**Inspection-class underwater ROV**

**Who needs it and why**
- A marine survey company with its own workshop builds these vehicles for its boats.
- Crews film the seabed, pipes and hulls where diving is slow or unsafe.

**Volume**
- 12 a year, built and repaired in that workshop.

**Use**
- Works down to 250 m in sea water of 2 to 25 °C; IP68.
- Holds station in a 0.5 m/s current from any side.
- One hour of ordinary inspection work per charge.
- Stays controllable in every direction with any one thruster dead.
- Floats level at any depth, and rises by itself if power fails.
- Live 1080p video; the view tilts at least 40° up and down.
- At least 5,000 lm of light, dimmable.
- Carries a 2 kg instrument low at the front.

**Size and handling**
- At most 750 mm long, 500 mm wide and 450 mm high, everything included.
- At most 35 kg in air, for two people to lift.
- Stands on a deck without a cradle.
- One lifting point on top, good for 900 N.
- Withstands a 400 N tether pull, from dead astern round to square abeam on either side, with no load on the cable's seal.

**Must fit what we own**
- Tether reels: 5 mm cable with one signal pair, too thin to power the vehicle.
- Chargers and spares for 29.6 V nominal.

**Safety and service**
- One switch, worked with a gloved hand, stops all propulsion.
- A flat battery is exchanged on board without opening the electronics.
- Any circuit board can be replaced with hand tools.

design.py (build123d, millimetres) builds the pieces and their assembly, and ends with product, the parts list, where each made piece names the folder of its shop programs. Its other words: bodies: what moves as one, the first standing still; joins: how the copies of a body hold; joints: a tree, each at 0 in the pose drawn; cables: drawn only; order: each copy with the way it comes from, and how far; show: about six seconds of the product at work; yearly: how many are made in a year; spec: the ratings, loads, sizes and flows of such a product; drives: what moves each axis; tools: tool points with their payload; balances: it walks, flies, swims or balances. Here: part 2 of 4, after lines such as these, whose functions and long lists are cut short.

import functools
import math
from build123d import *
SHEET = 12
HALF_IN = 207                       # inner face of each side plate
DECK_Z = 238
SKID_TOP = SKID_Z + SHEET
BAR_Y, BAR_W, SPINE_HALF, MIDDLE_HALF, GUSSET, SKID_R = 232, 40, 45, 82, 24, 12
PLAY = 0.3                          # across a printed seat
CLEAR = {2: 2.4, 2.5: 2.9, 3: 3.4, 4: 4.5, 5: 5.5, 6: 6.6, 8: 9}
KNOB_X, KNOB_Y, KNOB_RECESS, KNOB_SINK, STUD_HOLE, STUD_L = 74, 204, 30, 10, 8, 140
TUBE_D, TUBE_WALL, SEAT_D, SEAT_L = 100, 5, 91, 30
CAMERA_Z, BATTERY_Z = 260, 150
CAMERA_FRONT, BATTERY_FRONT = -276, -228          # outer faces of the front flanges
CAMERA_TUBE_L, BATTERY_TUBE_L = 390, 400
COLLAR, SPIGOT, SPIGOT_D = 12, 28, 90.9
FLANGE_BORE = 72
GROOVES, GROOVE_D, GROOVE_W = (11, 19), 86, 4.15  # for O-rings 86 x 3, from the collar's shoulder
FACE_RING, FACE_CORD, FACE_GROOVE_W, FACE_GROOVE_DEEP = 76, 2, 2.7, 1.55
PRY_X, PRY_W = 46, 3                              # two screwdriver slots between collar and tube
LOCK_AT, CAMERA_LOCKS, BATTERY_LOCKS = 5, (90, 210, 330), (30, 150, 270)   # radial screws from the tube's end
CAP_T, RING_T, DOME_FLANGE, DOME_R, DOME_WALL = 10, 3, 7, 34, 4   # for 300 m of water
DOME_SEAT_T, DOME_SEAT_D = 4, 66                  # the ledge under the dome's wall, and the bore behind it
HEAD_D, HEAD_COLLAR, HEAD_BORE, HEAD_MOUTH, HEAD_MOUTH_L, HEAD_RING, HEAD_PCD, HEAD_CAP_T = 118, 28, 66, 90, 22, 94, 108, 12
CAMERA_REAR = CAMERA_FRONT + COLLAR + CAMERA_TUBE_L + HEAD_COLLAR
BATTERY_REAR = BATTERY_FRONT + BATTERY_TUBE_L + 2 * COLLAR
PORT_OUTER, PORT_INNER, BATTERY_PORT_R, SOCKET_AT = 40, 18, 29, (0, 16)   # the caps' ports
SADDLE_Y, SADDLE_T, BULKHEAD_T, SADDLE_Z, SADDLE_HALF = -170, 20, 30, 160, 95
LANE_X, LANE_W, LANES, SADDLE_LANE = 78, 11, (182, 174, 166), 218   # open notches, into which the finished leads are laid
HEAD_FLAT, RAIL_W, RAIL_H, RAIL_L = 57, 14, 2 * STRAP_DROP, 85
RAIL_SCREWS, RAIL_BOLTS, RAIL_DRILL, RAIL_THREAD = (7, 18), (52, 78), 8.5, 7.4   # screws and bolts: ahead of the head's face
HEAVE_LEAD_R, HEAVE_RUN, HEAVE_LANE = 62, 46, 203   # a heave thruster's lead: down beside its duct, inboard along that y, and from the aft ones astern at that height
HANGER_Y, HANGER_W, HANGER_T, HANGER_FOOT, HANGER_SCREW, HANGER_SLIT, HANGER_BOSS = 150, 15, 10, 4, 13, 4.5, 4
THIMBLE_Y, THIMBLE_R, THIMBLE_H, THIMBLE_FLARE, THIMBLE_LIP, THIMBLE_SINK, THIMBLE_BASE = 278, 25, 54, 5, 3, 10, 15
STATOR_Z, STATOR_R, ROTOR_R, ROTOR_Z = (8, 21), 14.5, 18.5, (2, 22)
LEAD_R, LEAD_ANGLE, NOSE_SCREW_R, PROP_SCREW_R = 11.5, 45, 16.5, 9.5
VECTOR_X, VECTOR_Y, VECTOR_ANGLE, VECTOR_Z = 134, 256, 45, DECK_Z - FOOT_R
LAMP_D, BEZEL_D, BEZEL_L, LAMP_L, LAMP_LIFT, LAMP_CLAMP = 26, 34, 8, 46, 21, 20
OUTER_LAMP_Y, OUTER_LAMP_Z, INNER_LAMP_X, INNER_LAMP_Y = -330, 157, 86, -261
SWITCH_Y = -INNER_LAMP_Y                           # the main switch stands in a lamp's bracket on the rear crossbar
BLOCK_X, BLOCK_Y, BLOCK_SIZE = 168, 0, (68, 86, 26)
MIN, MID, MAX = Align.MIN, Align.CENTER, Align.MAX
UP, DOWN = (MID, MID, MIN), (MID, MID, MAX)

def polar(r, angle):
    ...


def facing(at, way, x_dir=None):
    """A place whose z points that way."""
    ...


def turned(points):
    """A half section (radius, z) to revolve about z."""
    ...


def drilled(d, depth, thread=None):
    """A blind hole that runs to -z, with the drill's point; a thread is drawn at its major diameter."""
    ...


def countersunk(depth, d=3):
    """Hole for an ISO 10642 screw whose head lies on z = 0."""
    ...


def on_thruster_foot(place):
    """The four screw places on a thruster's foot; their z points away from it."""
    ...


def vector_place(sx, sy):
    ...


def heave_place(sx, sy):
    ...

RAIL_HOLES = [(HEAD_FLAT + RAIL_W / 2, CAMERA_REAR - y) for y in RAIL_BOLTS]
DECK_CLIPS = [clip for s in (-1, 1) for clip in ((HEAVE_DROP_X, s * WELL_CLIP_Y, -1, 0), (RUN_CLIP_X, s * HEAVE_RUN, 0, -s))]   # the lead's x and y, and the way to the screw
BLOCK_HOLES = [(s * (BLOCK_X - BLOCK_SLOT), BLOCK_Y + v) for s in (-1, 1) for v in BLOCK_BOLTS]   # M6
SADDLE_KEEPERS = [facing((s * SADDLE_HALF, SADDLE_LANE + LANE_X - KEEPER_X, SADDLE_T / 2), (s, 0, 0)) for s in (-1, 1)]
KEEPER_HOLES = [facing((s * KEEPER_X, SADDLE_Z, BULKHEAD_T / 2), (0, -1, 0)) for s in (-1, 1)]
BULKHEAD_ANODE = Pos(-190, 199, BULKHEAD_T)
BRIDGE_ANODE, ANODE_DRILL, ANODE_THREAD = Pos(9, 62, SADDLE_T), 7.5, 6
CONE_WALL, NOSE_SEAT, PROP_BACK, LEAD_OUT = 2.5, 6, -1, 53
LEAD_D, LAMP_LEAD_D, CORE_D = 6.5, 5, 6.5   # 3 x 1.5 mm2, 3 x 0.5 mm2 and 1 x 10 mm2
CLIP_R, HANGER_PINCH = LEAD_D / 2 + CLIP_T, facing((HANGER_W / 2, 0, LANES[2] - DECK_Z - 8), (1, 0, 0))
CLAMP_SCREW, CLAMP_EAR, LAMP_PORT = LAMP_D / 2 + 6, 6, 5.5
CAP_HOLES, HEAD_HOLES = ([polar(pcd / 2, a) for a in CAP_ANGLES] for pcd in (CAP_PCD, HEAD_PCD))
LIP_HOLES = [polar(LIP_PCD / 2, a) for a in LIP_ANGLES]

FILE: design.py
CAP_DRILL, CAP_THREAD, HEAD_DRILL, HEAD_THREAD, LOCK_DRILL, LOCK_THREAD = 9.5, 8, 11.5, 10, 6, 4.5
FLANGE_L, HEAD_L, BREAK = COLLAR + SPIGOT, HEAD_COLLAR + SPIGOT, 0.5
MOUTH_D, MOUTH_L, SEAL_LEAD, SOCKET_THREAD = 92.4, 7, 2, 24
# The flanges' bores as (radius, z), from the face to where they run straight
SEAL_MOUTH = [(FLANGE_BORE / 2 + BREAK, 0), (FLANGE_BORE / 2, -BREAK)]
DOME_MOUTH = [(DOME_R - DOME_WALL + 0.3, 0), (DOME_R - DOME_WALL, -0.3), (DOME_R - DOME_WALL, -DOME_SEAT_T), (DOME_SEAT_D / 2, -DOME_SEAT_T), (FLANGE_BORE / 2, (DOME_SEAT_D - FLANGE_BORE) / 2 - DOME_SEAT_T)]
WIDE_MOUTH = [(HEAD_MOUTH / 2 + BREAK, 0), (HEAD_MOUTH / 2, -BREAK), (HEAD_MOUTH / 2, -HEAD_MOUTH_L), (HEAD_BORE / 2 + 1, -HEAD_MOUTH_L), (HEAD_BORE / 2, -HEAD_MOUTH_L - 1)]


def locks(r, z, angles):
    return [facing((*polar(r, a), z), (*polar(1, a), 0)) for a in angles]


def tube(length, angles):
    """Stock tube, bored at both ends for the seals. Its mouths are wider than the O-rings, which so pass the screw holes uncut."""
    out, seat, bore = TUBE_D / 2, SEAT_D / 2, TUBE_D / 2 - TUBE_WALL
    end = [(out, BREAK), (out - BREAK, 0), (MOUTH_D / 2 + BREAK, 0), (MOUTH_D / 2, BREAK), (MOUTH_D / 2, MOUTH_L), (seat, MOUTH_L + SEAL_LEAD), (seat, SEAT_L), (bore, SEAT_L + 1)]
    with BuildPart() as hull:
        revolve(turned([*end, *[(r, length - z) for r, z in end[::-1]]]), Axis.Z)
        with Locations(*locks(out - 0.2, LOCK_AT, angles), *locks(out - 0.2, length - LOCK_AT, angles)):
            add(countersunk(7), mode=Mode.SUBTRACT)
    return hull.part


def make_camera_tube():
    return tube(CAMERA_TUBE_L, CAMERA_LOCKS)


def make_battery_tube():
    return tube(BATTERY_TUBE_L, BATTERY_LOCKS)


def flange(d, collar, mouth, ring, angles, face_holes, face_depths, lip_holes):
    """Two radial O-rings and one in the face; a screwdriver, twisted in the collar's two slots, draws it from the tube."""
    out, spigot, bore, length = d / 2, SPIGOT_D / 2, mouth[-1][0], collar + SPIGOT
    with BuildPart() as body:
        revolve(turned([*mouth[::-1], (out - BREAK, 0), (out, -BREAK), (out, -collar), (spigot, -collar), (spigot, 1 - length), (spigot - 1, -length),
                        (bore + BREAK, -length), (bore, BREAK - length)]), Axis.Z)
        with BuildSketch(Plane.XZ):
            with Locations(*[(GROOVE_D / 2, -collar - z) for z in GROOVES]):
                Rectangle(5, GROOVE_W, align=(MIN, MID))
            with Locations((ring / 2, 0)):
                Rectangle(FACE_GROOVE_W, FACE_GROOVE_DEEP, align=(MIN, MAX))
        revolve(axis=Axis.Z, mode=Mode.SUBTRACT)
        with BuildSketch(Plane.XY.offset(-collar)):
            with PolarLocations(PRY_X, 2):
                Rectangle(d, d, align=(MIN, MID))
        extrude(amount=PRY_W, mode=Mode.SUBTRACT)
        with Locations(*face_holes):
            add(drilled(3, *face_depths), mode=Mode.SUBTRACT)
        with Locations(*[facing((x, y, -length), (0, 0, -1)) for x, y in lip_holes]):
            add(drilled(3, CAP_DRILL, CAP_THREAD), mode=Mode.SUBTRACT)
        with Locations(*locks(spigot, -collar - LOCK_AT, angles)):
            add(drilled(3, LOCK_DRILL, LOCK_THREAD), mode=Mode.SUBTRACT)
    return body.part


SEAL_FLANGE = (TUBE_D, COLLAR, SEAL_MOUTH, FACE_RING, BATTERY_LOCKS, CAP_HOLES, (CAP_DRILL, CAP_THREAD), LIP_HOLES)
SEATED_FLANGE = (TUBE_D, COLLAR, DOME_MOUTH, FACE_RING, CAMERA_LOCKS, CAP_HOLES, (CAP_DRILL, CAP_THREAD), LIP_HOLES)
HEAD_FLANGE = (HEAD_D, HEAD_COLLAR, WIDE_MOUTH, HEAD_RING, CAMERA_LOCKS, HEAD_HOLES, (HEAD_DRILL, HEAD_THREAD), [])
FLAT_HOLES = [facing((s * HEAD_FLAT, 0, -z), (s, 0, 0)) for s in (-1, 1) for z in RAIL_SCREWS]


def make_seal_flange():
    return flange(*SEAL_FLANGE)


def make_dome_flange():   # its face reaches in under the whole of the dome's wall
    return flange(*SEATED_FLANGE)


def make_head_flange():   # the heat sink is screwed for good to its inner end, from inside its mouth, and the rails to its flats
    with BuildPart() as head:
        add(flange(*HEAD_FLANGE))
        with Locations(*[(x, y, -HEAD_MOUTH_L) for x, y in SINK_BOLTS]):
            Hole(CLEAR[3] / 2, HEAD_L)
        with BuildSketch():
            with PolarLocations(HEAD_FLAT, 2):
                Rectangle(HEAD_D, HEAD_D, align=(MIN, MID))
        extrude(amount=-HEAD_COLLAR, mode=Mode.SUBTRACT)
        with Locations(*FLAT_HOLES):
            add(drilled(4, RAIL_DRILL, RAIL_THREAD), mode=Mode.SUBTRACT)
    return head.part


def end_cap(d=TUBE_D, thick=CAP_T, holes=CAP_HOLES, ports={}, anode=None):
    """ports: the places of each thread size."""
    r = d / 2
    with BuildPart() as cap:
        revolve(turned([(0, 0), (r - BREAK, 0), (r, BREAK), (r, thick - 1), (r - 1, thick), (0, thick)]), Axis.Z)
        with Locations(*holes):
            Hole(CLEAR[3] / 2)
        for size, places in ports.items():
            with Locations(*places):
                Hole(size / 2)   # M10 x 1.5 for penetrators, M24 x 1.5 for the power socket
        if anode:
            with Locations((*anode, thick)):
                add(drilled(3, ANODE_DRILL, ANODE_THREAD), mode=Mode.SUBTRACT)
    return cap.part


CAMERA_PORTS = [polar(PORT_OUTER, 18 + 36 * k) for k in range(10)] + [polar(PORT_INNER, 45 + 90 * k) for k in range(4)]
BATTERY_PORTS, BATTERY_ANODE = [polar(BATTERY_PORT_R, a) for a in (180, 240, 300)], (BATTERY_PORT_R, 0)
PENETRATOR_CAP = (HEAD_D, HEAD_CAP_T, HEAD_HOLES, {10: CAMERA_PORTS}, (0, 0))
BATTERY_CAP = (TUBE_D, CAP_T, CAP_HOLES, {10: BATTERY_PORTS, SOCKET_THREAD: [SOCKET_AT]}, BATTERY_ANODE)


def make_blank_cap():
    return end_cap()


def make_penetrator_cap():
    return end_cap(*PENETRATOR_CAP)


def make_battery_cap():
    return end_cap(*BATTERY_CAP)


def make_dome():
    with BuildPart() as dome:
        Cylinder(TUBE_D / 2, DOME_FLANGE, align=UP)
        with Locations((0, 0, DOME_FLANGE)):
            Sphere(DOME_R, arc_size1=0, align=UP)
            Sphere(DOME_R - DOME_WALL, arc_size1=0, align=UP, mode=Mode.SUBTRACT)
        Cylinder(DOME_R - DOME_WALL, DOME_FLANGE, align=UP, mode=Mode.SUBTRACT)
        with Locations(*CAP_HOLES):
            Hole(CLEAR[3] / 2)
    return dome.part


RING_BORE = 2 * DOME_R + 2


def make_dome_ring():
    r, bore = TUBE_D / 2, RING_BORE / 2
    with BuildPart() as ring:
        revolve(turned([(bore, 0), (r, 0), (r, RING_T - 1), (r - 1, RING_T), (bore + 1, RING_T), (bore, RING_T - 1)]), Axis.Z)
        with Locations(*CAP_HOLES):
            Hole(CLEAR[3] / 2)
    return ring.part


GLAND_L, GLAND_BORE, GLAND_HEX = 20, 6.7, 6


def port_fitting(head, bore=0.0):
    """An M10 x 1.5 fitting with its own O-ring under the hexagon."""
    with BuildPart() as fitting:
        Cylinder(5, CAP_T, align=DOWN)
        with BuildSketch():
            RegularPolygon(7, 6, major_radius=False)
        extrude(amount=GLAND_HEX)
        if head:
            Cylinder(head[0] / 2, head[1], align=UP)
            chamfer(fitting.edges().group_by(Axis.Z)[-1], 1)
        if bore:
            Hole(bore / 2)
    return fitting.part


def make_penetrator():
    return port_fitting((13, GLAND_L), GLAND_BORE)


def make_vent_plug():   # it stands clear above the glands
    return port_fitting((13, GLAND_L + 12))


def make_depth_sensor():
    return port_fitting((12, 9))


def make_relief_valve():   # lets the gas of a failing cell out
    return port_fitting((13, 22))


SOCKET_HEX, SOCKET_HEAD, SOCKET_STUD, SOCKET_NOSE, PLUG_L, POLE_X = 30, 8, 8, (22, 14), 40, 5


def keyed_nose():
    with BuildSketch(Plane.XY.offset(SOCKET_HEAD)) as nose:
        Circle(SOCKET_NOSE[0] / 2)
        Rectangle(4, SOCKET_NOSE[0] / 2 + 2, align=(MID, MIN))
    return nose.sketch


def make_power_socket():   # both poles, behind one key; the charger plugs in here too
    with BuildPart() as socket:
        Cylinder(SOCKET_THREAD / 2, CAP_T, align=DOWN)
        Cylinder(10, CAP_T + SOCKET_STUD, align=DOWN)
        with BuildSketch():
            RegularPolygon(SOCKET_HEX / 2, 6, major_radius=False)
        extrude(amount=SOCKET_HEAD)
        extrude(keyed_nose(), SOCKET_NOSE[1])
    return socket.part


def make_power_plug():   # with its locking sleeve
    r, end = SOCKET_HEX / 2, SOCKET_HEAD + PLUG_L
    with BuildPart() as plug:
        revolve(turned([(0, SOCKET_HEAD), (r - 1, SOCKET_HEAD), (r, SOCKET_HEAD + 1), (r, end - 16), (r - 3, end - 14), (r - 5, end), (0, end)]), Axis.Z)
        extrude(keyed_nose(), SOCKET_NOSE[1], mode=Mode.SUBTRACT)
    return plug.part


SWITCH_NOSE, SWITCH_PLUG = (9, 10), (15, 28)   # diameter and length, from the socket's hexagon


def switch_nose():
    with BuildSketch(Plane.XY.offset(GLAND_HEX)) as nose:
        Circle(SWITCH_NOSE[0] / 2)
        Rectangle(2, SWITCH_NOSE[0] / 2 + 1, align=(MID, MIN))
    return nose.sketch


def make_switch_socket():
    with BuildPart() as socket:
        add(port_fitting(None))
        extrude(switch_nose(), SWITCH_NOSE[1])
    return socket.part


def make_switch_plug():   # on the main switch's lead, with a locking sleeve
    r, end = SWITCH_PLUG[0] / 2, GLAND_HEX + SWITCH_PLUG[1]
    with BuildPart() as plug:
        revolve(turned([(0, GLAND_HEX), (r - 1, GLAND_HEX), (r, GLAND_HEX + 1), (r, end - 12), (r - 2, end - 10), (r - 3, end), (0, end)]), Axis.Z)
        extrude(switch_nose(), SWITCH_NOSE[1], mode=Mode.SUBTRACT)
    return plug.part


ANODE = (16, 20)


def make_anode():   # one for each body of aluminium that the plastic frame insulates
    with BuildPart() as anode:
        Cylinder(ANODE[0] / 2, ANODE[1], align=UP)
        chamfer(anode.edges().group_by(Axis.Z)[-1], 1.5)
        Hole(CLEAR[3] / 2)
    return anode.part


# ---------------------------------------------------------------- inside the camera housing
# Places are measured from the middle of the rear flange's inner face.

# The heat sink's floor, the bed, the power board, the controllers, their pads and the lid are one stack, which the lid's screws draw shut on the sink's legs.
# The pads give 0.8, against 0.3 of likely scatter in the stack and 0.6 at the worst, and press with about 110 N.
SINK_W, SINK_WALL, SINK_L, SINK_BOTTOM, SINK_BOLTS_Z = 80, 6, 196, -18, (8, -12)
NOTCH_HALF, NOTCH_END, NOTCH_R = 24, -68, 9   # floor and bed are open round the board's socket
BED_T, BED_SLOT, BED_ENDS, PCB_T, PAD_SQUEEZE = 3, (4, 31), (-65, -161), 1.6, 0.8
POWER_Y, POWER_SIZE, POWER_HOLE, POWER_CORNER_R = -119, (66, 148), (29, 69.5), 3
ESC_SIZE, ESC_ROWS, ESC_LEAD_Z = (7, 32, 18), (35, -23), 12.5   # a finger reaches the front row's plugs between the rows
ESC_AT = [(8 * k - 28, ESC_ROWS[k % 2]) for k in range(8)]   # on the power board, from starboard to port
THERMAL_PAD, LID_T, LID_L, LID_SCREW = (64, 32, 3), 4, 96, 37
BOARD_Z = SINK_BOTTOM + SINK_WALL + BED_T
BOARD_TOP = BOARD_Z + PCB_T
SINK_TOP = BOARD_TOP + ESC_SIZE[2] + THERMAL_PAD[2] - PAD_SQUEEZE
SINK_H, LEG_X = SINK_TOP - SINK_BOTTOM, (SINK_W - SINK_WALL) / 2
SINK_BOLTS = [(s * LEG_X, z) for s in (-1, 1) for z in SINK_BOLTS_Z]
LID_Y, LID_TOP = POWER_Y + sum(ESC_ROWS) / 2, SINK_TOP + LID_T
TRAY_T, TRAY_TOP, TRAY_HALF, TRAY_ROOT, TRAY_END, TRAY_CORNER_R = 2, SINK_BOTTOM, 34, -160, -317, 3
TRAY_HOLE, STANDOFF_L, STANDOFF_D = (19, 12), 8, 4.2
COMPUTER_Y, COMPUTER_HOLE, SPACER_L = -278.5, (24.5, 29), 11   # middle of the Raspberry Pi's 49 x 58 holes
COMPUTER_Z = TRAY_TOP - TRAY_T + STANDOFF_L
AUTOPILOT_Z = COMPUTER_Z + PCB_T + SPACER_L
LINK_Y, LINK_SIZE, LINK_HOLE, LINK_LIFT = -134, (64, 42), (29, 18), 3   # the tether interface, on the lid
LINK_TERMINAL, LINK_SUPPLY = (-12, 17), (1.5, -17)
LINK_Z = LID_TOP + LINK_LIFT
# Keyed plugs: width, height, length outside the socket, length inside it
MOTOR_PLUG, BOARD_PLUG, NOSE_PLUG = (6.6, 11, 12, 6), (26, 11, 20, 10), (10, 6, 8, 5)
BOARD_SOCKET_L, NOSE_SOCKET_L = 18, 10
MOTOR_MOUTH, BOARD_MOUTH = Pos(0, ESC_SIZE[1] / 2, ESC_LEAD_Z), Pos(0, POWER_Y + POWER_SIZE[1] / 2, BOARD_Z - BOARD_PLUG[1] / 2)
RJ45, RJ45_IN, RJ45_Z = (11.7, 6.6, 23), 14, PCB_T + 8.5   # 8P8C plug of IEC 60603-7, how far it goes in, and its height on a board
USB_A, USB_IN, USB_GRIP, USB_Z = (12, 4.5, 12), 9, (16, 8, 18), PCB_T + 12   # shell of a USB 2.0 Standard-A plug, how far it goes in, its grip, and the height of an upper port
ETHERNET_X, USB3_X, USB2_X, PORTS_Y = -17.75, 1, 19, 54.5   # mouths of the Raspberry Pi 4; Ethernet lies on the side of its header
LINK_JACK, COMPUTER_JACK = facing((16, -21, RJ45_Z), (0, -1, 0), (1, 0, 0)), facing((ETHERNET_X, PORTS_Y, RJ45_Z), (0, 1, 0), (-1, 0, 0))
COMPUTER_USB = facing((USB2_X, PORTS_Y, USB_Z), (0, 1, 0), (-1, 0, 0))
BATTERY_PADS, CORE_HOLE, PROBE_PADS, LAMP_PLUG_PEG = ((-7, 63), (7, 63)), 4.5, (17.5, 58), (18.5, 69.4)
RIBBON_PLUG, LINK_PLUG, FIVE_VOLT_PLUG = (-11, -68), (10, -68), (19, -68)
RING_SCREWS, GUIDE_D = [(s * 10, TRAY_END + 6) for s in (-1, 1)], 89.4
PROBE_SIZE, PROBE = (8, 14, 20), BOARD_MOUTH * Pos(0, -BOARD_SOCKET_L / 2, -BOARD_PLUG[1] / 2)
TILT_Y = CAMERA_FRONT + 9
CAMERA_SIZE, LENS, CRADLE_T, CRADLE_GAP = (22, 14), (14, 22), 3, 0.3
ARM_X = CAMERA_SIZE[0] / 2 + 0.2 + CRADLE_T + CRADLE_GAP
ARM_T_MOUNT, SERVO_BODY, SERVO_SCREWS, MOUNT_T = 6, (17, 23.5, 8), (-7, 21.5), 4


def corners(hole, y=0.0):
    return [(sx * hole[0], y + sy * hole[1]) for sy in (-1, 1) for sx in (-1, 1)]


BOARD_SCREWS, COMPUTER_STANDOFFS, LINK_SCREWS = corners(POWER_HOLE, POWER_Y), corners(COMPUTER_HOLE, COMPUTER_Y), corners(LINK_HOLE, LINK_Y)
TRAY_SCREWS, LID_SCREWS = corners(TRAY_HOLE, (TRAY_ROOT - SINK_L) / 2), corners((LEG_X, LID_SCREW), LID_Y)
TRAY_HOLES = {STANDOFF_D: COMPUTER_STANDOFFS, CLEAR[3]: RING_SCREWS + TRAY_SCREWS}


def tray_outline():
    with BuildSketch() as outline:
        with Locations((0, (TRAY_ROOT + TRAY_END) / 2)):
            RectangleRounded(2 * TRAY_HALF, TRAY_ROOT - TRAY_END, TRAY_CORNER_R)
    return outline.sketch


def make_tray():   # screwed under the heat sink's nose; it carries computer and autopilot
    with BuildPart() as tray:
        extrude(tray_outline(), TRAY_T, dir=(0, 0, 1))
        for d, places in TRAY_HOLES.items():
            with Locations(*places):
                Hole(d / 2)
    return tray.part


def make_tray_ring():   # slides in the tube and bears the tray's free end
    under = TRAY_TOP - TRAY_T
    with BuildPart() as ring:
        with BuildSketch(Plane.XZ.offset(-TRAY_END + 0.5)):
            Circle(GUIDE_D / 2)
            Circle(GUIDE_D / 2 - 5, mode=Mode.SUBTRACT)
        extrude(amount=6)
        chamfer(ring.edges().filter_by(GeomType.CIRCLE).sort_by(SortBy.RADIUS)[-2:], 1)
        with BuildSketch(Plane.XZ.offset(-TRAY_END + 5)):
            with Locations((0, under)):
                Rectangle(GUIDE_D, 9, align=(MID, MAX))
            Circle(GUIDE_D / 2 - 1.5, mode=Mode.INTERSECT)
        extrude(amount=-15)
        with Locations(*[(x, y, under) for x, y in RING_SCREWS]):
            Hole(2.3 / 2, 9)
    return ring.part


SINK_ENDS = [facing((0, x, z - SINK_BOTTOM), (-1, 0, 0)) for x, z in SINK_BOLTS]
SINK_LEGS = [Pos(-y, x, SINK_H) for x, y in LID_SCREWS]
SINK_HOLES = [facing((-y, x, 0), (0, 0, -1)) for x, y in BOARD_SCREWS + TRAY_SCREWS]


def make_heat_sink():
    """Stock channel, lying along x on its back. It carries all the boards, and leads the controllers' heat from its lid into the head and the water; both joints take thermal paste."""
    with BuildPart() as sink:
        with BuildSketch(Plane.YZ):
            Rectangle(SINK_W, SINK_H, align=(MID, MIN))
            with Locations((0, SINK_WALL)):
                Rectangle(SINK_W - 2 * SINK_WALL, SINK_H, align=(MID, MIN), mode=Mode.SUBTRACT)
        extrude(amount=SINK_L)
        with BuildSketch():
            RectangleRounded(-2 * NOTCH_END, 2 * NOTCH_HALF, NOTCH_R)
        extrude(amount=SINK_WALL, mode=Mode.SUBTRACT)
        with Locations(*SINK_ENDS, *SINK_LEGS):
            add(drilled(3, CAP_DRILL, CAP_THREAD), mode=Mode.SUBTRACT)
        with Locations(*SINK_HOLES):
            Hole(3 / 2, SINK_WALL)   # M3
    return sink.part


def make_sink_lid():   # with it off, every controller and motor plug lies open from above
    with BuildPart() as lid:
        with Locations((0, LID_Y)):
            Box(SINK_W, LID_L, LID_T, align=UP)
        with Locations(*LID_SCREWS):
            Hole(CLEAR[3] / 2)
        with Locations(*LINK_SCREWS):
            Hole(3 / 2)   # M3
    return lid.part


def bed_outline():
    """Open under every pin of the power board."""
    with BuildSketch() as outline:
        with Locations((0, POWER_Y)):
            Rectangle(*POWER_SIZE)
        for y, end in zip(BED_ENDS, (MIN, MAX)):
            with Locations((0, y)):
                Rectangle(2 * NOTCH_HALF, POWER_SIZE[1], align=(MID, end), mode=Mode.SUBTRACT)
        fillet(outline.vertices(), POWER_CORNER_R)
        with Locations(*[(x, POWER_Y + y) for x, y in ESC_AT]):
            SlotOverall(BED_SLOT[1], BED_SLOT[0], rotation=90, mode=Mode.SUBTRACT)
    return outline.sketch


def make_board_bed():   # insulates the power board from the sink's floor, and bears it on both sides of each controller
    with BuildPart() as bed:
        extrude(bed_outline(), BED_T, dir=(0, 0, 1))
        with Locations(*BOARD_SCREWS):
            Hole(CLEAR[3] / 2)
    return bed.part


def make_thermal_pad():
    with BuildPart() as pad:
        Box(*THERMAL_PAD, align=UP)
    return pad.part


def make_power_board():
    with BuildPart() as board:
        with BuildSketch():
            RectangleRounded(*POWER_SIZE, POWER_CORNER_R)
            with Locations(*corners(POWER_HOLE)):
                Circle(3.2 / 2, mode=Mode.SUBTRACT)
            with Locations(*BATTERY_PADS):
                Circle(CORE_HOLE / 2, mode=Mode.SUBTRACT)
            with Locations(LAMP_PLUG_PEG):
                Circle(3 / 2, mode=Mode.SUBTRACT)
        extrude(amount=PCB_T)
    return board.part


def make_patch_plug():
    """The jack's mouth lies on z = 0; the latch springs behind the jack's lip."""
    under = -RJ45[1] / 2
    with BuildPart() as plug:
        with Locations((0, 0, -RJ45_IN)):
            Box(*RJ45, align=UP)
        with BuildSketch(Plane.YZ):
            Polygon(*[(under - drop, z) for drop, z in ((0, -RJ45_IN), (0, 3 - RJ45_IN), (1.2, -4), (1.2, 5), (2, 5), (2, -1.6), (2.7, -1.6), (2, -4), (0.8, 1 - RJ45_IN))], align=None)
        extrude(amount=3, both=True)
    return plug.part


def jack():
    """The room for a patch plug and its latch."""
    with BuildPart() as room:
        Box(RJ45[0] + 0.1, RJ45[1] + 0.1, RJ45_IN, align=DOWN)
        for lip, drop in ((0, 2.2), (1.5, 3)):
            with Locations((0, 0, -lip)):
                Box(6.4, RJ45[1] / 2 + drop, RJ45_IN - lip, align=(MID, MAX, MAX))
    return room.part


def usb_shell(play=0.0):
    """The socket's mouth lies on z = 0; its springs drop into the shell's two windows."""
    width, height, length = USB_A
    with BuildPart() as shell:
        with Locations((0, 0, -USB_IN)):
            Box(width + play, height + play, length, align=UP)
        with Locations(*[(s * 3, height / 2, 6 - USB_IN) for s in (-1, 1)]):
            Box(2.5 - play, 1 - play, 2 - play, mode=Mode.SUBTRACT)
    return shell.part


def make_usb_plug():   # on the camera's lead
    with BuildPart() as plug:
        with BuildSketch(Plane.XY.offset(USB_A[2] - USB_IN)):
            RectangleRounded(*USB_GRIP[:2], 2)
        extrude(amount=USB_GRIP[2])
        add(usb_shell())
    return plug.part


def module(outline, holes, hole_d, parts, ethernet=None, usb=None):
    """A bought board: outline and parts as (x, y, width, length[, height])."""
    with BuildPart() as unit:
        with BuildSketch():
            with Locations(outline[:2]):
                RectangleRounded(*outline[2:], 3)
            with Locations(*corners(holes)):
                Circle(hole_d / 2, mode=Mode.SUBTRACT)
        extrude(amount=PCB_T)
        for x, y, w, l, h in parts:
            with Locations((x, y, PCB_T if h > 0 else 0)):
                Box(w, l, abs(h), align=UP if h > 0 else DOWN)
        if ethernet:
            with Locations(ethernet):
                add(jack(), mode=Mode.SUBTRACT)
        if usb:
            with Locations(usb):
                add(usb_shell(0.1), mode=Mode.SUBTRACT)
    return unit.part


def plug_nose(size):
    """What a keyed plug puts into its socket, whose mouth lies on y = 0 and faces astern: two bevelled corners let it in one way only."""
    width, height, _, depth = size
    with BuildPart() as nose:
        Box(width - 2, depth, height - 2, align=(MID, MAX, MID))
        chamfer(nose.edges().filter_by(Axis.Y).group_by(Axis.Z)[-1], 1.5)
    return nose.part


def keyed_plug(size):
    width, height, length, _ = size
    with BuildPart() as plug:
        Box(width, length, height, align=(MID, MIN, MID))
        fillet(plug.edges().filter_by(Axis.Y), 1)
        add(plug_nose(size))
    return plug.part


def keyed_socket(size, length):
    with BuildPart() as socket:
        Box(size[0], length, size[1], align=(MID, MAX, MID))
        add(plug_nose(size), mode=Mode.SUBTRACT)
    return socket.part


def make_speed_controller():   # a card in an aluminium case, on five soldered pins; its motor lead plugs in astern
    with BuildPart() as card:
        Box(*ESC_SIZE, align=UP)
        fillet(card.edges().filter_by(Axis.Y).group_by(Axis.Z)[-1], 1)
        with Locations(MOTOR_MOUTH):
            add(plug_nose(MOTOR_PLUG), mode=Mode.SUBTRACT)
    return card.part


def make_tether_interface():
    return module((0, 0, *LINK_SIZE), LINK_HOLE, 3.2, [(16, -11, 16, 20, 13.5), (*LINK_TERMINAL, 10, 8, 10), (-14, -4, 18, 24, 5), (*LINK_SUPPLY, 8, 8, 9)], LINK_JACK)


def make_computer():
    return module((0, 10, 56, 85), COMPUTER_HOLE, 2.7, [(ETHERNET_X, 44, 16, 21, 13.5), (USB3_X, 46, 13, 17, 16), (USB2_X, 46, 13, 17, 16), (0, -3, 15, 15, 2.5), (-24.5, 0, 5, 51, 2.5), (0, -30, 21, 4, 5.5)],
                  COMPUTER_JACK, COMPUTER_USB)


def make_autopilot():
    return module((0, 0, 56, 65), COMPUTER_HOLE, 2.7, [(-24.5, 0, 5, 51, 2.5 - SPACER_L), (0, 28, 38, 8, 8), (12, -29, 12, 6, 8), (0, 0, 14, 14, 2)])


def make_spacer():   # hexagon spacer M2.5 x 11, male and female
    with BuildPart() as spacer:
        with BuildSketch():
            RegularPolygon(2.25, 6, major_radius=False)
        extrude(amount=SPACER_L)
        Cylinder(1.25, 6, align=DOWN)
        with Locations((0, 0, SPACER_L)):
            Hole(1.25, 7)
    return spacer.part


def make_leak_probe():   # a sponge tip that hangs under the board's socket, near the tube's floor
    with BuildPart() as probe:
        Box(*PROBE_SIZE, align=DOWN)
        fillet(probe.edges().group_by(Axis.Z)[0], 2)
    return probe.part


# The camera's pieces are drawn about the middle of the tilt axis.
MOUNT_FACE = CAMERA_FRONT + FLANGE_L - TILT_Y
CAMERA_BACK, SERVO_NOSE, PIVOT_D = 8, 4.5, 3
HORN_L, HORN_W, HORN_T, HORN_GRIP = 15, 5, 2, 3.2
HORN_SCREW = facing((ARM_X - CRADLE_GAP - HORN_T - HORN_GRIP, HORN_L, 0), (-1, 0, 0))
CAMERA_SCREWS = [(0, s * 7.5) for s in (-1, 1)]
HOLDER_X, HOLDER_Y, HOLDER_Z, HOLDER_WALL = 24, 68, 17, 2   # mouths of the camera's socket, to starboard, and of the servo's

NOSE_MOUTHS = [Pos(s * HOLDER_X, HOLDER_Y, HOLDER_Z) for s in (-1, 1)]


def make_camera_mount():
    with BuildPart() as mount:
        with BuildSketch(Plane.XZ.offset(-MOUNT_FACE)):
            Circle(GUIDE_D / 2 - 0.5)
            RectangleRounded(2 * ARM_X - 3, 44, 6, mode=Mode.SUBTRACT)
            with Locations((ARM_X + ARM_T_MOUNT + 6, 0)):
                Circle(3.5, mode=Mode.SUBTRACT)
            with Locations(*LIP_HOLES):
                Circle(CLEAR[3] / 2, mode=Mode.SUBTRACT)
        extrude(amount=-MOUNT_T)
        with BuildSketch(Plane.XZ.offset(-MOUNT_FACE)):   # pilot in the flange's bore
            Circle(FLANGE_BORE / 2 - 0.2)
            Circle(FLANGE_BORE / 2 - 2.2, mode=Mode.SUBTRACT)
        extrude(amount=2)
        with BuildSketch(Plane.YZ.offset(ARM_X), Plane.YZ.offset(-ARM_X - ARM_T_MOUNT)) as arm:
            Polygon((-11, -8), (MOUNT_FACE, -12), (MOUNT_FACE, 12), (-11, 8), align=None)
            fillet(arm.vertices().group_by(Axis.X)[0], 5)
        extrude(amount=ARM_T_MOUNT, dir=(1, 0, 0))
        with Locations((ARM_X, -SERVO_NOSE - 0.2, 0)):
            Box(ARM_T_MOUNT, SERVO_BODY[1] + 0.4, SERVO_BODY[2] + 0.4, align=(MIN, MIN, MID), mode=Mode.SUBTRACT)
        with Locations(*[facing((ARM_X + ARM_T_MOUNT, y, 0), (1, 0, 0)) for y in SERVO_SCREWS]):
            Hole(1.8 / 2, ARM_T_MOUNT)
        with Locations(facing((-ARM_X - ARM_T_MOUNT, 0, 0), (-1, 0, 0))):
            Hole((PIVOT_D + PLAY) / 2, ARM_T_MOUNT)
        with Locations(facing((-ARM_X - ARM_T_MOUNT, HORN_L, 0), (-1, 0, 0))):
            Hole(4.5 / 2, ARM_T_MOUNT)   # lets the key through to the horn's screw
        (width, height), reach = NOSE_PLUG[:2], HOLDER_Y - MOUNT_FACE - MOUNT_T
        for s, mouth in zip((-1, 1), NOSE_MOUTHS):   # holders for the two sockets, open inboard and below for their tails
            with Locations(mouth):
                Box(width + 2 * HOLDER_WALL, reach, height + 2 * HOLDER_WALL, align=(MID, MAX, MID))
                Box(width + PLAY, reach, height + PLAY, align=(MID, MAX, MID), mode=Mode.SUBTRACT)
                with Locations((s * (width + PLAY) / 2, -NOSE_SOCKET_L, (height + PLAY) / 2)):
                    Box(2 * width, reach - NOSE_SOCKET_L, 2 * height, align=(MAX if s > 0 else MIN, MAX, MAX), mode=Mode.SUBTRACT)
    return mount.part


def make_camera_cradle():
    inner = ARM_X - CRADLE_GAP - CRADLE_T
    with BuildPart() as cradle:
        with BuildSketch(Plane.YZ) as side:
            Polygon((-5, -5), (CAMERA_BACK + CRADLE_T, -11), (CAMERA_BACK + CRADLE_T, 11), (-5, 5), align=None)
            fillet(side.vertices().group_by(Axis.X)[0], 3)
        extrude(amount=inner + CRADLE_T, both=True)
        with Locations((0, CAMERA_BACK, 0)):
            Box(2 * inner, 30, 30, align=(MID, MAX, MID), mode=Mode.SUBTRACT)
            Box(12, 10, 5, mode=Mode.SUBTRACT)
        with BuildSketch(Plane.YZ.offset(HORN_SCREW.position.X)) as tail:   # the horn's tip is screwed to this tail
            with Locations((CAMERA_BACK, 0)):
                Rectangle(HORN_L + HORN_W - CAMERA_BACK, 2 * HORN_W, align=(MIN, MID))
            fillet(tail.vertices().group_by(Axis.X)[-1], 4)
        extrude(amount=HORN_GRIP + HORN_T)
        with Locations(HORN_SCREW):
            Hole(CLEAR[2] / 2, HORN_GRIP)
        with Locations(*[facing((x, CAMERA_BACK + CRADLE_T, z), (0, 1, 0)) for x, z in CAMERA_SCREWS]):
            Hole(CLEAR[2] / 2, CRADLE_T)
        with BuildSketch(Plane.YZ.offset(ARM_X - CRADLE_GAP - HORN_T)):
            SlotCenterPoint((HORN_L / 2, 0), (0, 0), HORN_W + PLAY)   # takes the servo's horn
        extrude(amount=HORN_T, mode=Mode.SUBTRACT)
        with Locations(facing((-ARM_X, 0, 0), (-1, 0, 0))):
            Hole((PIVOT_D + PLAY) / 2, ARM_X)
    return cradle.part


def make_camera():
    with BuildPart() as camera:
        with Locations((0, CAMERA_BACK, 0)):
            Box(CAMERA_SIZE[0], CAMERA_SIZE[1], CAMERA_SIZE[0], align=(MID, MAX, MID))
        fillet(camera.edges().filter_by(Axis.Y), 2)
        with Locations(facing((0, CAMERA_BACK - CAMERA_SIZE[1], 0), (0, -1, 0))):
            Cylinder(LENS[0] / 2 - 1, LENS[1] - 6, align=UP)
            with Locations((0, 0, LENS[1])):
                Cylinder(LENS[0] / 2, 6, align=DOWN)
                Cone(2, LENS[0] / 2 - 1.5, 2, align=DOWN, mode=Mode.SUBTRACT)
        with Locations(*[facing((x, CAMERA_BACK, z), (0, 1, 0)) for x, z in CAMERA_SCREWS]):
            Hole(2 / 2, 5)
    return camera.part


def make_servo_case():
    with BuildPart() as case:
        with Locations((ARM_X, -SERVO_NOSE, 0)):
            Box(*SERVO_BODY, align=(MIN, MIN, MID))
        with BuildSketch(Plane.YZ.offset(ARM_X + ARM_T_MOUNT)):
            with Locations((sum(SERVO_SCREWS) / 2, 0)):
                RectangleRounded(SERVO_SCREWS[1] - SERVO_SCREWS[0] + 5, SERVO_BODY[2], 2)
            with Locations(*[(y, 0) for y in SERVO_SCREWS]):
                Circle(1.2, mode=Mode.SUBTRACT)
        extrude(amount=1)
        with Locations(facing((ARM_X, 0, 0), (-1, 0, 0))):
            Hole(2.55, 6)
    return case.part


def make_servo_output():   # shaft and horn
    with BuildPart() as output:
        with BuildSketch(Plane.YZ.offset(ARM_X - CRADLE_GAP)):
            Circle(2.5)
        extrude(amount=6 + CRADLE_GAP - 0.05)
        with BuildSketch(Plane.YZ.offset(ARM_X - CRADLE_GAP)):
            SlotCenterPoint((HORN_L / 2, 0), (0, 0), HORN_W)
        extrude(amount=-HORN_T)
        with Locations(HORN_SCREW):
            Hole(2 / 2, HORN_GRIP + HORN_T)   # M2
    return output.part


# ---------------------------------------------------------------- inside the battery housing
# Places are measured from the middle of the rear flange's inner face.

# The pack is three layers of 21700 cells, potted in a can that slides in the tube and gives it their heat: 24 milliohm, 2.9 kJ/K, 3 W/K to the water.
PACK_D, PACK_L, PACK_PLUG, PACK_POLES, PACK_THREAD = GUIDE_D, 224, (10, 25, 21), (1, 12), 7.5
PAD_D, PAD_L = 60, 42   # a foam plug 55 long, as squeezed between the blank cap and the pack
PACK_FRONT = SPIGOT - COLLAR + PAD_L - BATTERY_TUBE_L
PACK_REAR = PACK_FRONT + PACK_L
SHELF_Z, SHELF_HALF, SLED_T, SLED_BEND_R, SLED_R, KEY_HOLE = -9, 34, 4, 5, 44, 5.5
SLED_FOLD = SHELF_Z - SLED_T - SLED_BEND_R   # where the bends end
SLED_SCREWS = [(x, z) for x, z in LIP_HOLES if z < 0]
PACK_SCREWS = [(s * 12, -28) for s in (-1, 1)]
# Each end has the holes for its own screws, and lets the key through to those of the other.
SLED_HOLES = [(d, [facing((x, y, z), (0, out, 0)) for x, z in places]) for d, places, y, out in
              ((CLEAR[3], SLED_SCREWS, 0, 1), (KEY_HOLE, PACK_SCREWS, 0, 1), (CLEAR[4], PACK_SCREWS, PACK_REAR, -1), (KEY_HOLE, SLED_SCREWS, PACK_REAR, -1))]
FUSE_Y, FUSE_SIZE, FUSE_STUD, LUG = -29, (62, 24, 20), 15, (8, 15)   # holder for ISO 8820-5 SF30, studs 30 apart; the barrels of two 10 mm2 lugs
CUTOFF_AT, CUTOFF_SIZE, EAR = (-11, -87), (26, 46, 18), (5, 2)
FUSE_EARS, CUTOFF_EARS = [(0, s * (FUSE_SIZE[1] / 2 + EAR[0])) for s in (-1, 1)], [(s * (CUTOFF_SIZE[0] / 2 + EAR[0]), 0) for s in (-1, 1)]
SHELF_SCREWS = [(x, FUSE_Y + y) for x, y in FUSE_EARS] + [(CUTOFF_AT[0] + x, CUTOFF_AT[1] + y) for x, y in CUTOFF_EARS]
LEAK_AT = (0, PACK_REAR + SLED_T + PROBE_SIZE[1] / 2, PROBE_SIZE[2] + 0.5 - SLED_R)   # the leak switch, on the sled's end by the pack, with its tip near the tube's floor


def sled_end():
    """An end of the sled, seen along the tube."""
    with BuildSketch() as end:
        Circle(SLED_R)
        with Locations((0, SLED_FOLD)):
            Rectangle(2 * SHELF_HALF, SLED_R, align=(MID, MAX), mode=Mode.INTERSECT)
    return end.sketch


def make_battery_sled():
    """An aluminium shelf, folded down at both ends, between the rear flange and the pack. It carries the fuse, and leads the cut-off's heat, through thermal paste, into the flange.
    With both plugs pulled off the cap, it comes out astern with the pack."""
    with BuildPart() as sled:
        with BuildSketch(Plane.YZ):
            for wall, mode in ((SLED_T, Mode.ADD), (0, Mode.SUBTRACT)):
                with Locations((PACK_REAR / 2, SLED_FOLD)):
                    SlotOverall(2 * (wall - SLED_T) - PACK_REAR, 2 * (SLED_BEND_R + wall), mode=mode)
            with Locations((0, SLED_FOLD)):
                Rectangle(-4 * PACK_REAR, SLED_R, align=(MID, MAX), mode=Mode.SUBTRACT)
        extrude(amount=SHELF_HALF, both=True)
        with BuildSketch(Plane.XZ, Plane.XZ.offset(-PACK_REAR - SLED_T)):
            add(sled_end())
        extrude(amount=SLED_T, dir=(0, -1, 0))
        for d, places in SLED_HOLES:
            with Locations(*places):
                Hole(d / 2, SLED_T)
        with Locations(*[(x, y, SHELF_Z) for x, y in SHELF_SCREWS]):
            Hole(3 / 2, SLED_T)   # M3
    return sled.part


def make_battery_pack():
    with BuildPart() as pack:
        with Locations(facing((0, PACK_FRONT, 0), (0, 1, 0))):
            add(slug(PACK_D, PACK_L, 1))
        with Locations(*[facing((x, PACK_REAR, z), (0, 1, 0)) for x, z in PACK_SCREWS]):
            Hole(4 / 2, PACK_THREAD)   # M4, blind in the can's end wall
    return pack.part


def make_pack_plug():   # two bevelled corners key it
    with BuildPart() as plug:
        with Locations((0, 0, sum(PACK_POLES) / 2)):
            Box(*PACK_PLUG, align=(MID, MIN, MID))
        chamfer(plug.edges().filter_by(Axis.Y).group_by(Axis.Z)[-1], 2)
    return plug.part


def slug(d, length, edge, align=UP):
    with BuildPart() as body:
        Cylinder(d / 2, length, align=align)
        chamfer(body.edges().filter_by(GeomType.CIRCLE), edge)
    return body.part


def eared_box(size, ears):
    with BuildPart() as unit:
        Box(*size, align=UP)
        with BuildSketch():
            SlotCenterPoint((0, 0), ears[1], 9)
            with Locations(*ears):
                Circle(CLEAR[3] / 2, mode=Mode.SUBTRACT)
        extrude(amount=EAR[1])
    return unit.part


def make_main_fuse():
    with BuildPart() as holder:
        add(eared_box(FUSE_SIZE, FUSE_EARS))
        with Locations(*[facing((s * FUSE_STUD, -FUSE_SIZE[1] / 2, PACK_POLES[0] - SHELF_Z), (0, -1, 0)) for s in (-1, 1)]):
            Cylinder(LUG[0] / 2, LUG[1], align=UP)
    return holder.part


# ---------------------------------------------------------------- standard parts

CAP_HEADS = {2: (3.8, 1.5), 2.5: (4.5, 2), 3: (5.5, 2.5), 4: (7, 3), 5: (8.5, 4), 6: (10, 5), 8: (13, 6)}   # ISO 4762: head, key


def socket_screw(section, key, top, depth):
    with BuildPart() as screw:
        revolve(turned(section), Axis.Z)
        with BuildSketch(Plane.XY.offset(top)):
            RegularPolygon(key / 2, 6, major_radius=False)
        extrude(amount=-depth, mode=Mode.SUBTRACT)
    return screw.part


def shank(d, length):
    return [(0, -length), (0.38 * d, -length), (d / 2, 0.12 * d - length)]


def cap_screw(d, length):
    head, key = CAP_HEADS[d]
    return socket_screw([*shank(d, length), (d / 2, 0), (head / 2, 0), (head / 2, 0.9 * d), (0.45 * head, d), (0, d)], key, d, 0.55 * d)


def flat_screw(length, d=3):   # ISO 10642
    return socket_screw([*shank(d, length), (d / 2, -0.62 * d), (1.12 * d, 0), (0, 0)], (d + 1) / 2, 0, 0.43 * d)


def set_screw():   # ISO 4026 M3 x 3
    return socket_screw([*shank(3, 3), (1.5, 0), (0, 0)], 1.5, 0, 1.2)


def tapping_screw(d, length):
    head, high = 0.95 * d, 0.83 * d
    with BuildPart() as screw:
        revolve(turned([(0, -length), (0.1 * d, -length), (d / 2, 0.8 * d - length), (d / 2, 0), (head, 0), (head, 0.55 * high), (0.65 * head, high), (0, high)]), Axis.Z)
        with BuildSketch(Plane.XY.offset(high)):
            Rectangle(d, 0.2 * d)
            Rectangle(0.2 * d, d)
        extrude(amount=-0.5 * high, mode=Mode.SUBTRACT)
    return screw.part


def sleeve(bore, outside, length, align=UP):
    with BuildPart() as ring:
        Cylinder(outside / 2, length, align=align)
        Hole(bore / 2)
    return ring.part


def lock_nut(d=6):   # ISO 7040
    flats, hexagon, height = {5: (8, 4.7, 6.2), 6: (10, 5.2, 7)}[d]
    with BuildPart() as nut:
        with BuildSketch():
            RegularPolygon(flats / 2, 6, major_radius=False)
        extrude(amount=hexagon)
        Cylinder(0.45 * flats, height, align=UP)
        Hole(d / 2)
    return nut.part


def o_ring(bore, cord):
    with BuildPart() as ring:
        Torus((bore + cord) / 2, cord / 2)
    return ring.part


# ---------------------------------------------------------------- places

SIDES = (-1, 1)
QUARTERS = [(sx, sy) for sy in SIDES for sx in SIDES]
# Thrusters 1 to 4 are the vectored ones, 5 to 8 the heave ones, each four from starboard bow to port quarter.
THRUSTERS = [vector_place(*q) for q in QUARTERS] + [heave_place(*q) for q in QUARTERS]
RIGHT_HANDED = [k for k, (sx, sy) in enumerate(QUARTERS + QUARTERS) if sx * sy > 0]
LEFT_HANDED = [k for k in range(8) if k not in RIGHT_HANDED]
# Each motor is clocked so that its lead leaves on the side toward the vehicle's middle.
LEAD_SIDES = [-sx * sy for sx, sy in QUARTERS + QUARTERS]
MOTORS = [place * Rot(0, 0, (side - 1) * LEAD_ANGLE) for place, side in zip(THRUSTERS, LEAD_SIDES)]
FEET = [p for place in THRUSTERS for p in on_thruster_foot(place)]

CAMERA_BOW = facing((0, CAMERA_FRONT, CAMERA_Z), (0, -1, 0), (1, 0, 0))
CAMERA_STERN = facing((0, CAMERA_REAR, CAMERA_Z), (0, 1, 0), (-1, 0, 0))
BATTERY_BOW = facing((0, BATTERY_FRONT, BATTERY_Z), (0, -1, 0), (1, 0, 0))
BATTERY_STERN = facing((0, BATTERY_REAR, BATTERY_Z), (0, 1, 0), (-1, 0, 0))
ENDS = [CAMERA_BOW, CAMERA_STERN, BATTERY_BOW, BATTERY_STERN]
END_COLLARS, END_LOCKS = [COLLAR, HEAD_COLLAR, COLLAR, COLLAR], [CAMERA_LOCKS, CAMERA_LOCKS, BATTERY_LOCKS, BATTERY_LOCKS]
PLAIN_ENDS = [CAMERA_BOW, BATTERY_BOW, BATTERY_STERN]
TRAY, SLED, TILT = Pos(0, CAMERA_REAR - HEAD_L, CAMERA_Z), Pos(0, BATTERY_REAR - FLANGE_L, BATTERY_Z), Pos(0, TILT_Y, CAMERA_Z)
SINK, LINK, COMPUTER = TRAY * facing((0, 0, SINK_BOTTOM), (0, 0, 1), (0, -1, 0)), TRAY * Pos(0, LINK_Y, LINK_Z), TRAY * Pos(0, COMPUTER_Y, COMPUTER_Z)
CARDS = [TRAY * Pos(x, POWER_Y + y, BOARD_TOP) for x, y in ESC_AT]
JACKS, CAMERA_USB = [LINK * LINK_JACK, COMPUTER * COMPUTER_JACK], COMPUTER * COMPUTER_USB
TETHER_PORT, VENT_PORT, DEPTH_PORT, CORE_PORT, LAMPS_PORT = 1, 2, 3, 6, 7
ON_CAMERA_CAP = [CAMERA_STERN * Pos(*p, HEAD_CAP_T) for p in CAMERA_PORTS]
BATTERY_VENT, RELIEF_VALVE, SWITCH_SOCKET = (BATTERY_STERN * Pos(*p, CAP_T) for p in BATTERY_PORTS)
PENETRATORS = [p for k, p in enumerate(ON_CAMERA_CAP) if k not in (DEPTH_PORT, VENT_PORT)]
SOCKET, ANCHOR = BATTERY_STERN * Pos(*SOCKET_AT, CAP_T), Pos(0, THIMBLE_Y, DECK_Z)

LAMPS = ([facing((s * (HALF_IN - LAMP_LIFT), OUTER_LAMP_Y, OUTER_LAMP_Z), (0, -1, 0), (s, 0, 0)) for s in SIDES]
         + [facing((s * INNER_LAMP_X, INNER_LAMP_Y, SKID_TOP + LAMP_LIFT), (0, -1, 0), (0, 0, -1)) for s in SIDES])
SWITCH = facing((0, SWITCH_Y, SKID_TOP + LAMP_LIFT), (0, 1, 0), (0, 0, -1))
BRACKETS = [*LAMPS, SWITCH]


def across(y, z, thick, flip=1):
    """Stands a flat piece across the vehicle, centred on y."""
    return facing((0, y + thick / 2, z), (0, -1, 0), (flip, 0, 0))


def on_bar(x, end):
    return Pos(x, end * (BAR_Y + BAR_W / 2), SKID_TOP) * Rot(0, 0, 90 - 90 * end)


def on_side(side, y, z):
    return facing((side * (HALF_IN + SHEET), y, z), (side, 0, 0))


STRAPS = [across(SADDLE_Y, CAMERA_Z, SADDLE_T), across(SADDLE_Y, BATTERY_Z, SADDLE_T, -1), across(0, BATTERY_Z, SADDLE_T, -1)]
BRIDGE, BULKHEAD, SADDLE = across(0, CAMERA_Z, SADDLE_T), across(0, 0, BULKHEAD_T), across(SADDLE_Y, 0, SADDLE_T)
SEATS = [across(0, CAMERA_Z, BULKHEAD_T), across(0, BATTERY_Z, BULKHEAD_T, -1)]
KEEPERS = [BULKHEAD * h for h in KEEPER_HOLES] + [SADDLE * h for h in SADDLE_KEEPERS]
RAILS = [facing((s * HEAD_FLAT, CAMERA_REAR, CAMERA_Z), (0, 0, s), (s, 0, 0)) for s in SIDES]
RAIL_FEET = [facing((s * x, y, DECK_Z), (0, 0, -1)) for s in SIDES for x, y in RAIL_HOLES]
CLIPS = [facing((s * x, y, DECK_Z), (0, 0, 1), (s * u, v, 0)) for s in SIDES for x, y, u, v in DECK_CLIPS]
HANGERS = [facing((s * LANE_X, HANGER_Y, DECK_Z), (0, 0, 1), (s, 0, 0)) for s in SIDES]
ANODES = [CAMERA_STERN * Pos(0, 0, HEAD_CAP_T), BATTERY_STERN * Pos(*BATTERY_ANODE, CAP_T), BRIDGE * BRIDGE_ANODE, BULKHEAD * BULKHEAD_ANODE]
BLOCKS = [Pos(s * BLOCK_X, BLOCK_Y, SKID_TOP) for s in SIDES]
BLOCK_BOLT_AT = [(x, y, SKID_TOP + BLOCK_SIZE[2]) for x, y in BLOCK_HOLES]


# ---------------------------------------------------------------- cables

def at(place, *point):
    return tuple((place * Pos(*point)).position)


def way(place, *direction):
    return [round(c, 4) + 0.0 for c in Vector(at(place, *direction)) - place.position]


def lead(d, *way, finish="black rubber", starts_on="frame"):
    """A cable along straight runs with round bends; a corner's fourth figure is its own radius."""
    points, radii = [Vector(*p[:3]) for p in way], [p[3] if len(p) > 3 else 3.3 * d for p in way]
    through = [(points[0], (points[1] - points[0]).normalized())]
    for before, corner, after, radius in zip(points, points[1:], points[2:], radii[1:]):
        u, v = (corner - before).normalized(), (after - corner).normalized()
        half = math.radians(u.get_angle(v)) / 2
        reach = radius * math.tan(half)
        arc = [(corner - u * reach, u), (corner + (v - u).normalized() * (radius / math.cos(half) - radius), (u + v).normalized()), (corner + v * reach, v)]
        through += [(p, t) for p, t in arc if (p - through[-1][0]).length > 1.5]
    end = (points[-1], (points[-1] - points[-2]).normalized())
    through = through[:len(through) - ((end[0] - through[-1][0]).length < 1.5)] + [end]
    return {"d": d, "finish": finish, "through": [[starts_on if k == 0 else "frame", [round(c, 2) for c in p], [round(c, 4) for c in t]] for k, (p, t) in enumerate(through)]}


def wound(place, r, pitch, turns):
    """A cable's points on a helix about the place's z, from its +x on."""
    return [["frame", [round(c, 2) for c in at(place, *polar(r, a), pitch * a / 360)], way(place, *polar(1, a + 90), pitch / (2 * math.pi * r))] for a in range(0, round(360 * turns) + 1, 45)]


CAP_OUT = CAMERA_REAR + HEAD_CAP_T + GLAND_L   # where the leads leave their penetrators
STATIONS = [CAP_OUT + 22 + 8 * k for k in range(3)]   # planes astern of the cap, in which the leads cross to their lanes
FUNNEL_R, RED = 26, "#c0281e rubber"


def through_port(k, side, y):
    """The corners of a lead that turns at y into a port of the camera housing; from the outer circle it draws in to pass the flange's bore."""
    x, z = side * abs(CAMERA_PORTS[k][0]), CAMERA_PORTS[k][1]
    drawn_in = min(1, FUNNEL_R / math.hypot(x, z))
    inside = [(x, CAMERA_REAR - 7, CAMERA_Z + z)] * (drawn_in < 1) + [(drawn_in * x, CAMERA_REAR - HEAD_MOUTH_L - 3, CAMERA_Z + drawn_in * z)]
    return [(x, y, CAMERA_Z + z), *inside]


def thruster_lead(k):
    """From the stator, out of the nose cone, through its clips or notches and the hanger, and through its penetrator to its plug."""
    (sx, sy), motor, heave = QUARTERS[k % 4], MOTORS[k], k >= 4
    radial = lambda r, z=LEAD_OUT: at(motor, *polar(r, LEAD_ANGLE), z)
    hole, station, card, (x, z) = {(0, -1): (10, 0, 4, (LANE_X, LANES[1])), (0, 1): (13, 2, 5, (52, radial(44)[2])),
                                   (1, -1): (0, 0, 7, (LANE_X, LANES[0])), (1, 1): (9, 1, 6, (LANE_X, HEAVE_LANE))}[heave, sy]
    x, y = sx * x, STATIONS[station]
    way = [radial(LEAD_R, STATOR_Z[1]), radial(LEAD_R)]
    if heave:
        down, run, clipped = radial(HEAVE_LEAD_R), sy * HEAVE_RUN, DECK_Z - CLIP_R
        way += [down, (*down[:2], clipped), (down[0], run, clipped), (x, run, clipped), (x, run if sy < 0 else HANGER_Y - 30, z)]
    elif sy < 0:
        way += [radial((SADDLE_LANE - VECTOR_Z) * math.sqrt(2)), (x, -KNOB_Y, SADDLE_LANE), (x, SADDLE_Y + 30, SADDLE_LANE), (x, -70, z)]
    else:
        way += [radial(44)]
    plug = at(CARDS[card if sx > 0 else 7 - card] * MOTOR_MOUTH, 0, MOTOR_PLUG[2], 0)
    return lead(LEAD_D, *way, (x, y, z), *through_port(hole, sx, y), (plug[0], TRAY.position.Y - 5, plug[2]), plug)


def lamp_port(k, side):
    return at(LAMPS[k], 0, side * LAMP_PORT, -LAMP_L - LAMP_PORT)


def lamp_leads():
    """One chain: housing, spare length coiled on the spine and tied three times, inner port, outer port, outer starboard, inner starboard."""
    d, y, lane = LAMP_LEAD_D, STATIONS[1], LANES[2]
    coil_y, coil_r, floor = -204, 42, SKID_TOP + d / 2 + 0.3
    coil = [(sx * coil_r, coil_y + sy * coil_r, floor + 1.35 * k, coil_r - 1) for k, (sx, sy) in enumerate(([(1, -1), (-1, -1), (-1, 1), (1, 1)] * 3)[:11])]
    inner_in, inner_out, last = lamp_port(3, -1), lamp_port(3, 1), lamp_port(2, 1)
    low, high = [lamp_port(k, -s) for k, s in ((0, -1), (1, 1))], [lamp_port(k, s) for k, s in ((0, -1), (1, 1))]
    drop = lambda p, s: [p, (p[0], p[1] + 24, p[2]), (s * 160, -200, p[2] - 32, 30)]
    tie = [(-3.5, 8), (-3.5, 17.5), (3.5, 17.5), (3.5, -1), (-3.5, -1), (-3.5, 7)]
    return [
        lead(d, at(TRAY, LAMP_PLUG_PEG[0], POWER_Y + POWER_SIZE[1] / 2, BOARD_TOP + 3), at(TRAY, LAMP_PLUG_PEG[0], -28, BOARD_TOP + 3), at(TRAY, 0, -8, BOARD_TOP + 1), *through_port(LAMPS_PORT, 1, y)[::-1], (LANE_X, y, lane),
             (LANE_X, -95, lane), (62, -100, 70, 30), (coil_r, -140, floor, 30), *coil, (inner_in[0], coil_y + coil_r, inner_in[2], 30), inner_in),
        lead(d, *drop(low[1], 1), (inner_out[0], inner_out[1] + 34, inner_out[2] + 6), inner_out),
        lead(d, *drop(high[1], 1), (20, -180, 48, 40), (-30, -190, 52, 40), *drop(high[0], -1)[::-1]),
        lead(d, *drop(low[0], -1), (-12, -222, 46), (-12, -172, 44), (last[0], -172, last[2]), last),
        *[lead(1, *[at(Pos(0, coil_y, floor), *polar(coil_r + u, a), v) for u, v in tie], finish="white plastic") for a in (34, 147, 175)]]


def battery_leads():
    """Pack, fuse, cut-off and socket; two 10 mm2 cores from the plug to that of the power board, long enough to swing it aside; and the switch, on a plug of its own."""
    (plus, minus), pin, plug, cutoff = PACK_POLES, FLANGE_L - SOCKET_STUD, PACK_REAR + PACK_PLUG[1], SLED * Pos(*CUTOFF_AT, SHELF_Z)
    lugs, over, top, under_bar = FUSE_Y - FUSE_SIZE[1] / 2 - LUG[1], 32, CUTOFF_SIZE[2], DECK_Z - 2 * SHEET
    to_pin = lambda side: [at(SLED, side * POLE_X, 5, SOCKET_AT[1]), at(SLED, side * POLE_X, pin, SOCKET_AT[1])]

    def core(side):
        pole, port = at(SOCKET, -side * POLE_X, 0, SOCKET_HEAD + PLUG_L), through_port(CORE_PORT, side, CAP_OUT + 8)
        turn, x = pole[1] + 24, port[0][0]
        return [pole, (pole[0], turn, pole[2]), (x, turn, under_bar), (x, STATIONS[2], under_bar), *port,
                *[at(TRAY * BOARD_MOUTH, side * BATTERY_PADS[1][0], BOARD_PLUG[2] + out, 0) for out in (20, 0)]]

    tail, plugged, knob = at(SWITCH_SOCKET, 0, 0, -CAP_T), at(SWITCH_SOCKET, 0, 0, GLAND_HEX + SWITCH_PLUG[1]), at(SWITCH, 0, 0, -LAMP_L - LAMP_PORT)
    return [
        lead(CORE_D, at(SLED, FUSE_STUD, plug, plus), at(SLED, FUSE_STUD, lugs, plus), finish=RED),
        lead(CORE_D, at(SLED, -FUSE_STUD, lugs, plus), at(SLED, -FUSE_STUD, CUTOFF_AT[1] + CUTOFF_SIZE[1] / 2, plus), finish=RED),
        lead(CORE_D, at(cutoff, 0, 12, top), (*at(cutoff, 0, 12, top + over), 22.5), *to_pin(-1), finish=RED),
        lead(CORE_D, at(SLED, FUSE_STUD, plug, minus), at(SLED, FUSE_STUD, plug + 10, minus), at(SLED, FUSE_STUD, lugs, SOCKET_AT[1]), *to_pin(1)),
        lead(CORE_D, *core(-1), finish=RED),
        lead(CORE_D, *core(1)),
        lead(1.5, at(SLED, FUSE_STUD, plug - 5, minus + 5), at(SLED, FUSE_STUD, plug - 5, minus + 12), at(cutoff, 6, -13, minus + 12 - SHELF_Z), at(cutoff, 6, -13, top)),
        lead(1.5, *[at(SLED, x, LEAK_AT[1], z) for x, z in ((CUTOFF_AT[0] - CUTOFF_SIZE[0] / 2, 0), (-37, 0), (-37, -16.5), (0, -16.5), (0, LEAK_AT[2]))]),
        lead(LAMP_LEAD_D, knob, (0, knob[1] - 20, knob[2]), (0, knob[1] - 20, 78), (plugged[0], plugged[1] + 20, 82), (plugged[0], plugged[1] + 20, plugged[2]), plugged),
        lead(2.5, tail, (tail[0], tail[1] - 12, tail[2]), at(SLED, -22, 4, 16), at(cutoff, -10, 45, top + 7), at(cutoff, -10, 32, top - 2), at(cutoff, -10, CUTOFF_SIZE[1] / 2, top - 2))]


def signal_leads():
    hat, hat_rear, probe_y = AUTOPILOT_Z + PCB_T + 5, COMPUTER_Y + 32, POWER_Y + PROBE_PADS[1]
    on_board = lambda x, y, z: at(TRAY, x, POWER_Y + y, z)
    to_hat = lambda x: [at(TRAY, x, hat_rear + 30, hat + 4), at(TRAY, x, hat_rear + 12, hat), at(TRAY, x, hat_rear, hat)]
    patch = lambda place, out: at(place, 0, 0, RJ45[2] - RJ45_IN + out)
    supply, probe = at(LINK, LINK_SUPPLY[0], -LINK_SIZE[1] / 2, PCB_T + 5), at(TRAY * PROBE, PROBE_SIZE[0] / 2, 0, -4)
    return [
        lead(3, on_board(*RIBBON_PLUG, BOARD_TOP), on_board(*RIBBON_PLUG, hat + 18), *to_hat(-10), finish="grey plastic"),
        lead(3, on_board(*FIVE_VOLT_PLUG, BOARD_TOP), on_board(*FIVE_VOLT_PLUG, BOARD_TOP + 10), at(TRAY, 28, hat_rear + 44, hat + 6), *to_hat(14)[1:], finish=RED),
        lead(2, *through_port(DEPTH_PORT, 1, CAMERA_REAR + HEAD_CAP_T - CAP_T), at(TRAY, 0, -60, 38), at(TRAY, 0, -170, 38), *to_hat(0)),
        lead(4, patch(JACKS[0], 0), patch(JACKS[0], 24), patch(JACKS[1], 10), patch(JACKS[1], 0), finish="#2050b0 plastic"),
        lead(1.5, supply, (supply[0], supply[1] - 10, supply[2]), on_board(*LINK_PLUG, LINK_Z), on_board(*LINK_PLUG, BOARD_TOP), finish=RED),
        lead(1.5, probe, (*at(TRAY, PROBE_PADS[0], probe_y, 0)[:2], probe[2]), at(TRAY, PROBE_PADS[0], probe_y, BOARD_Z)),
        *nose_leads(hat)]
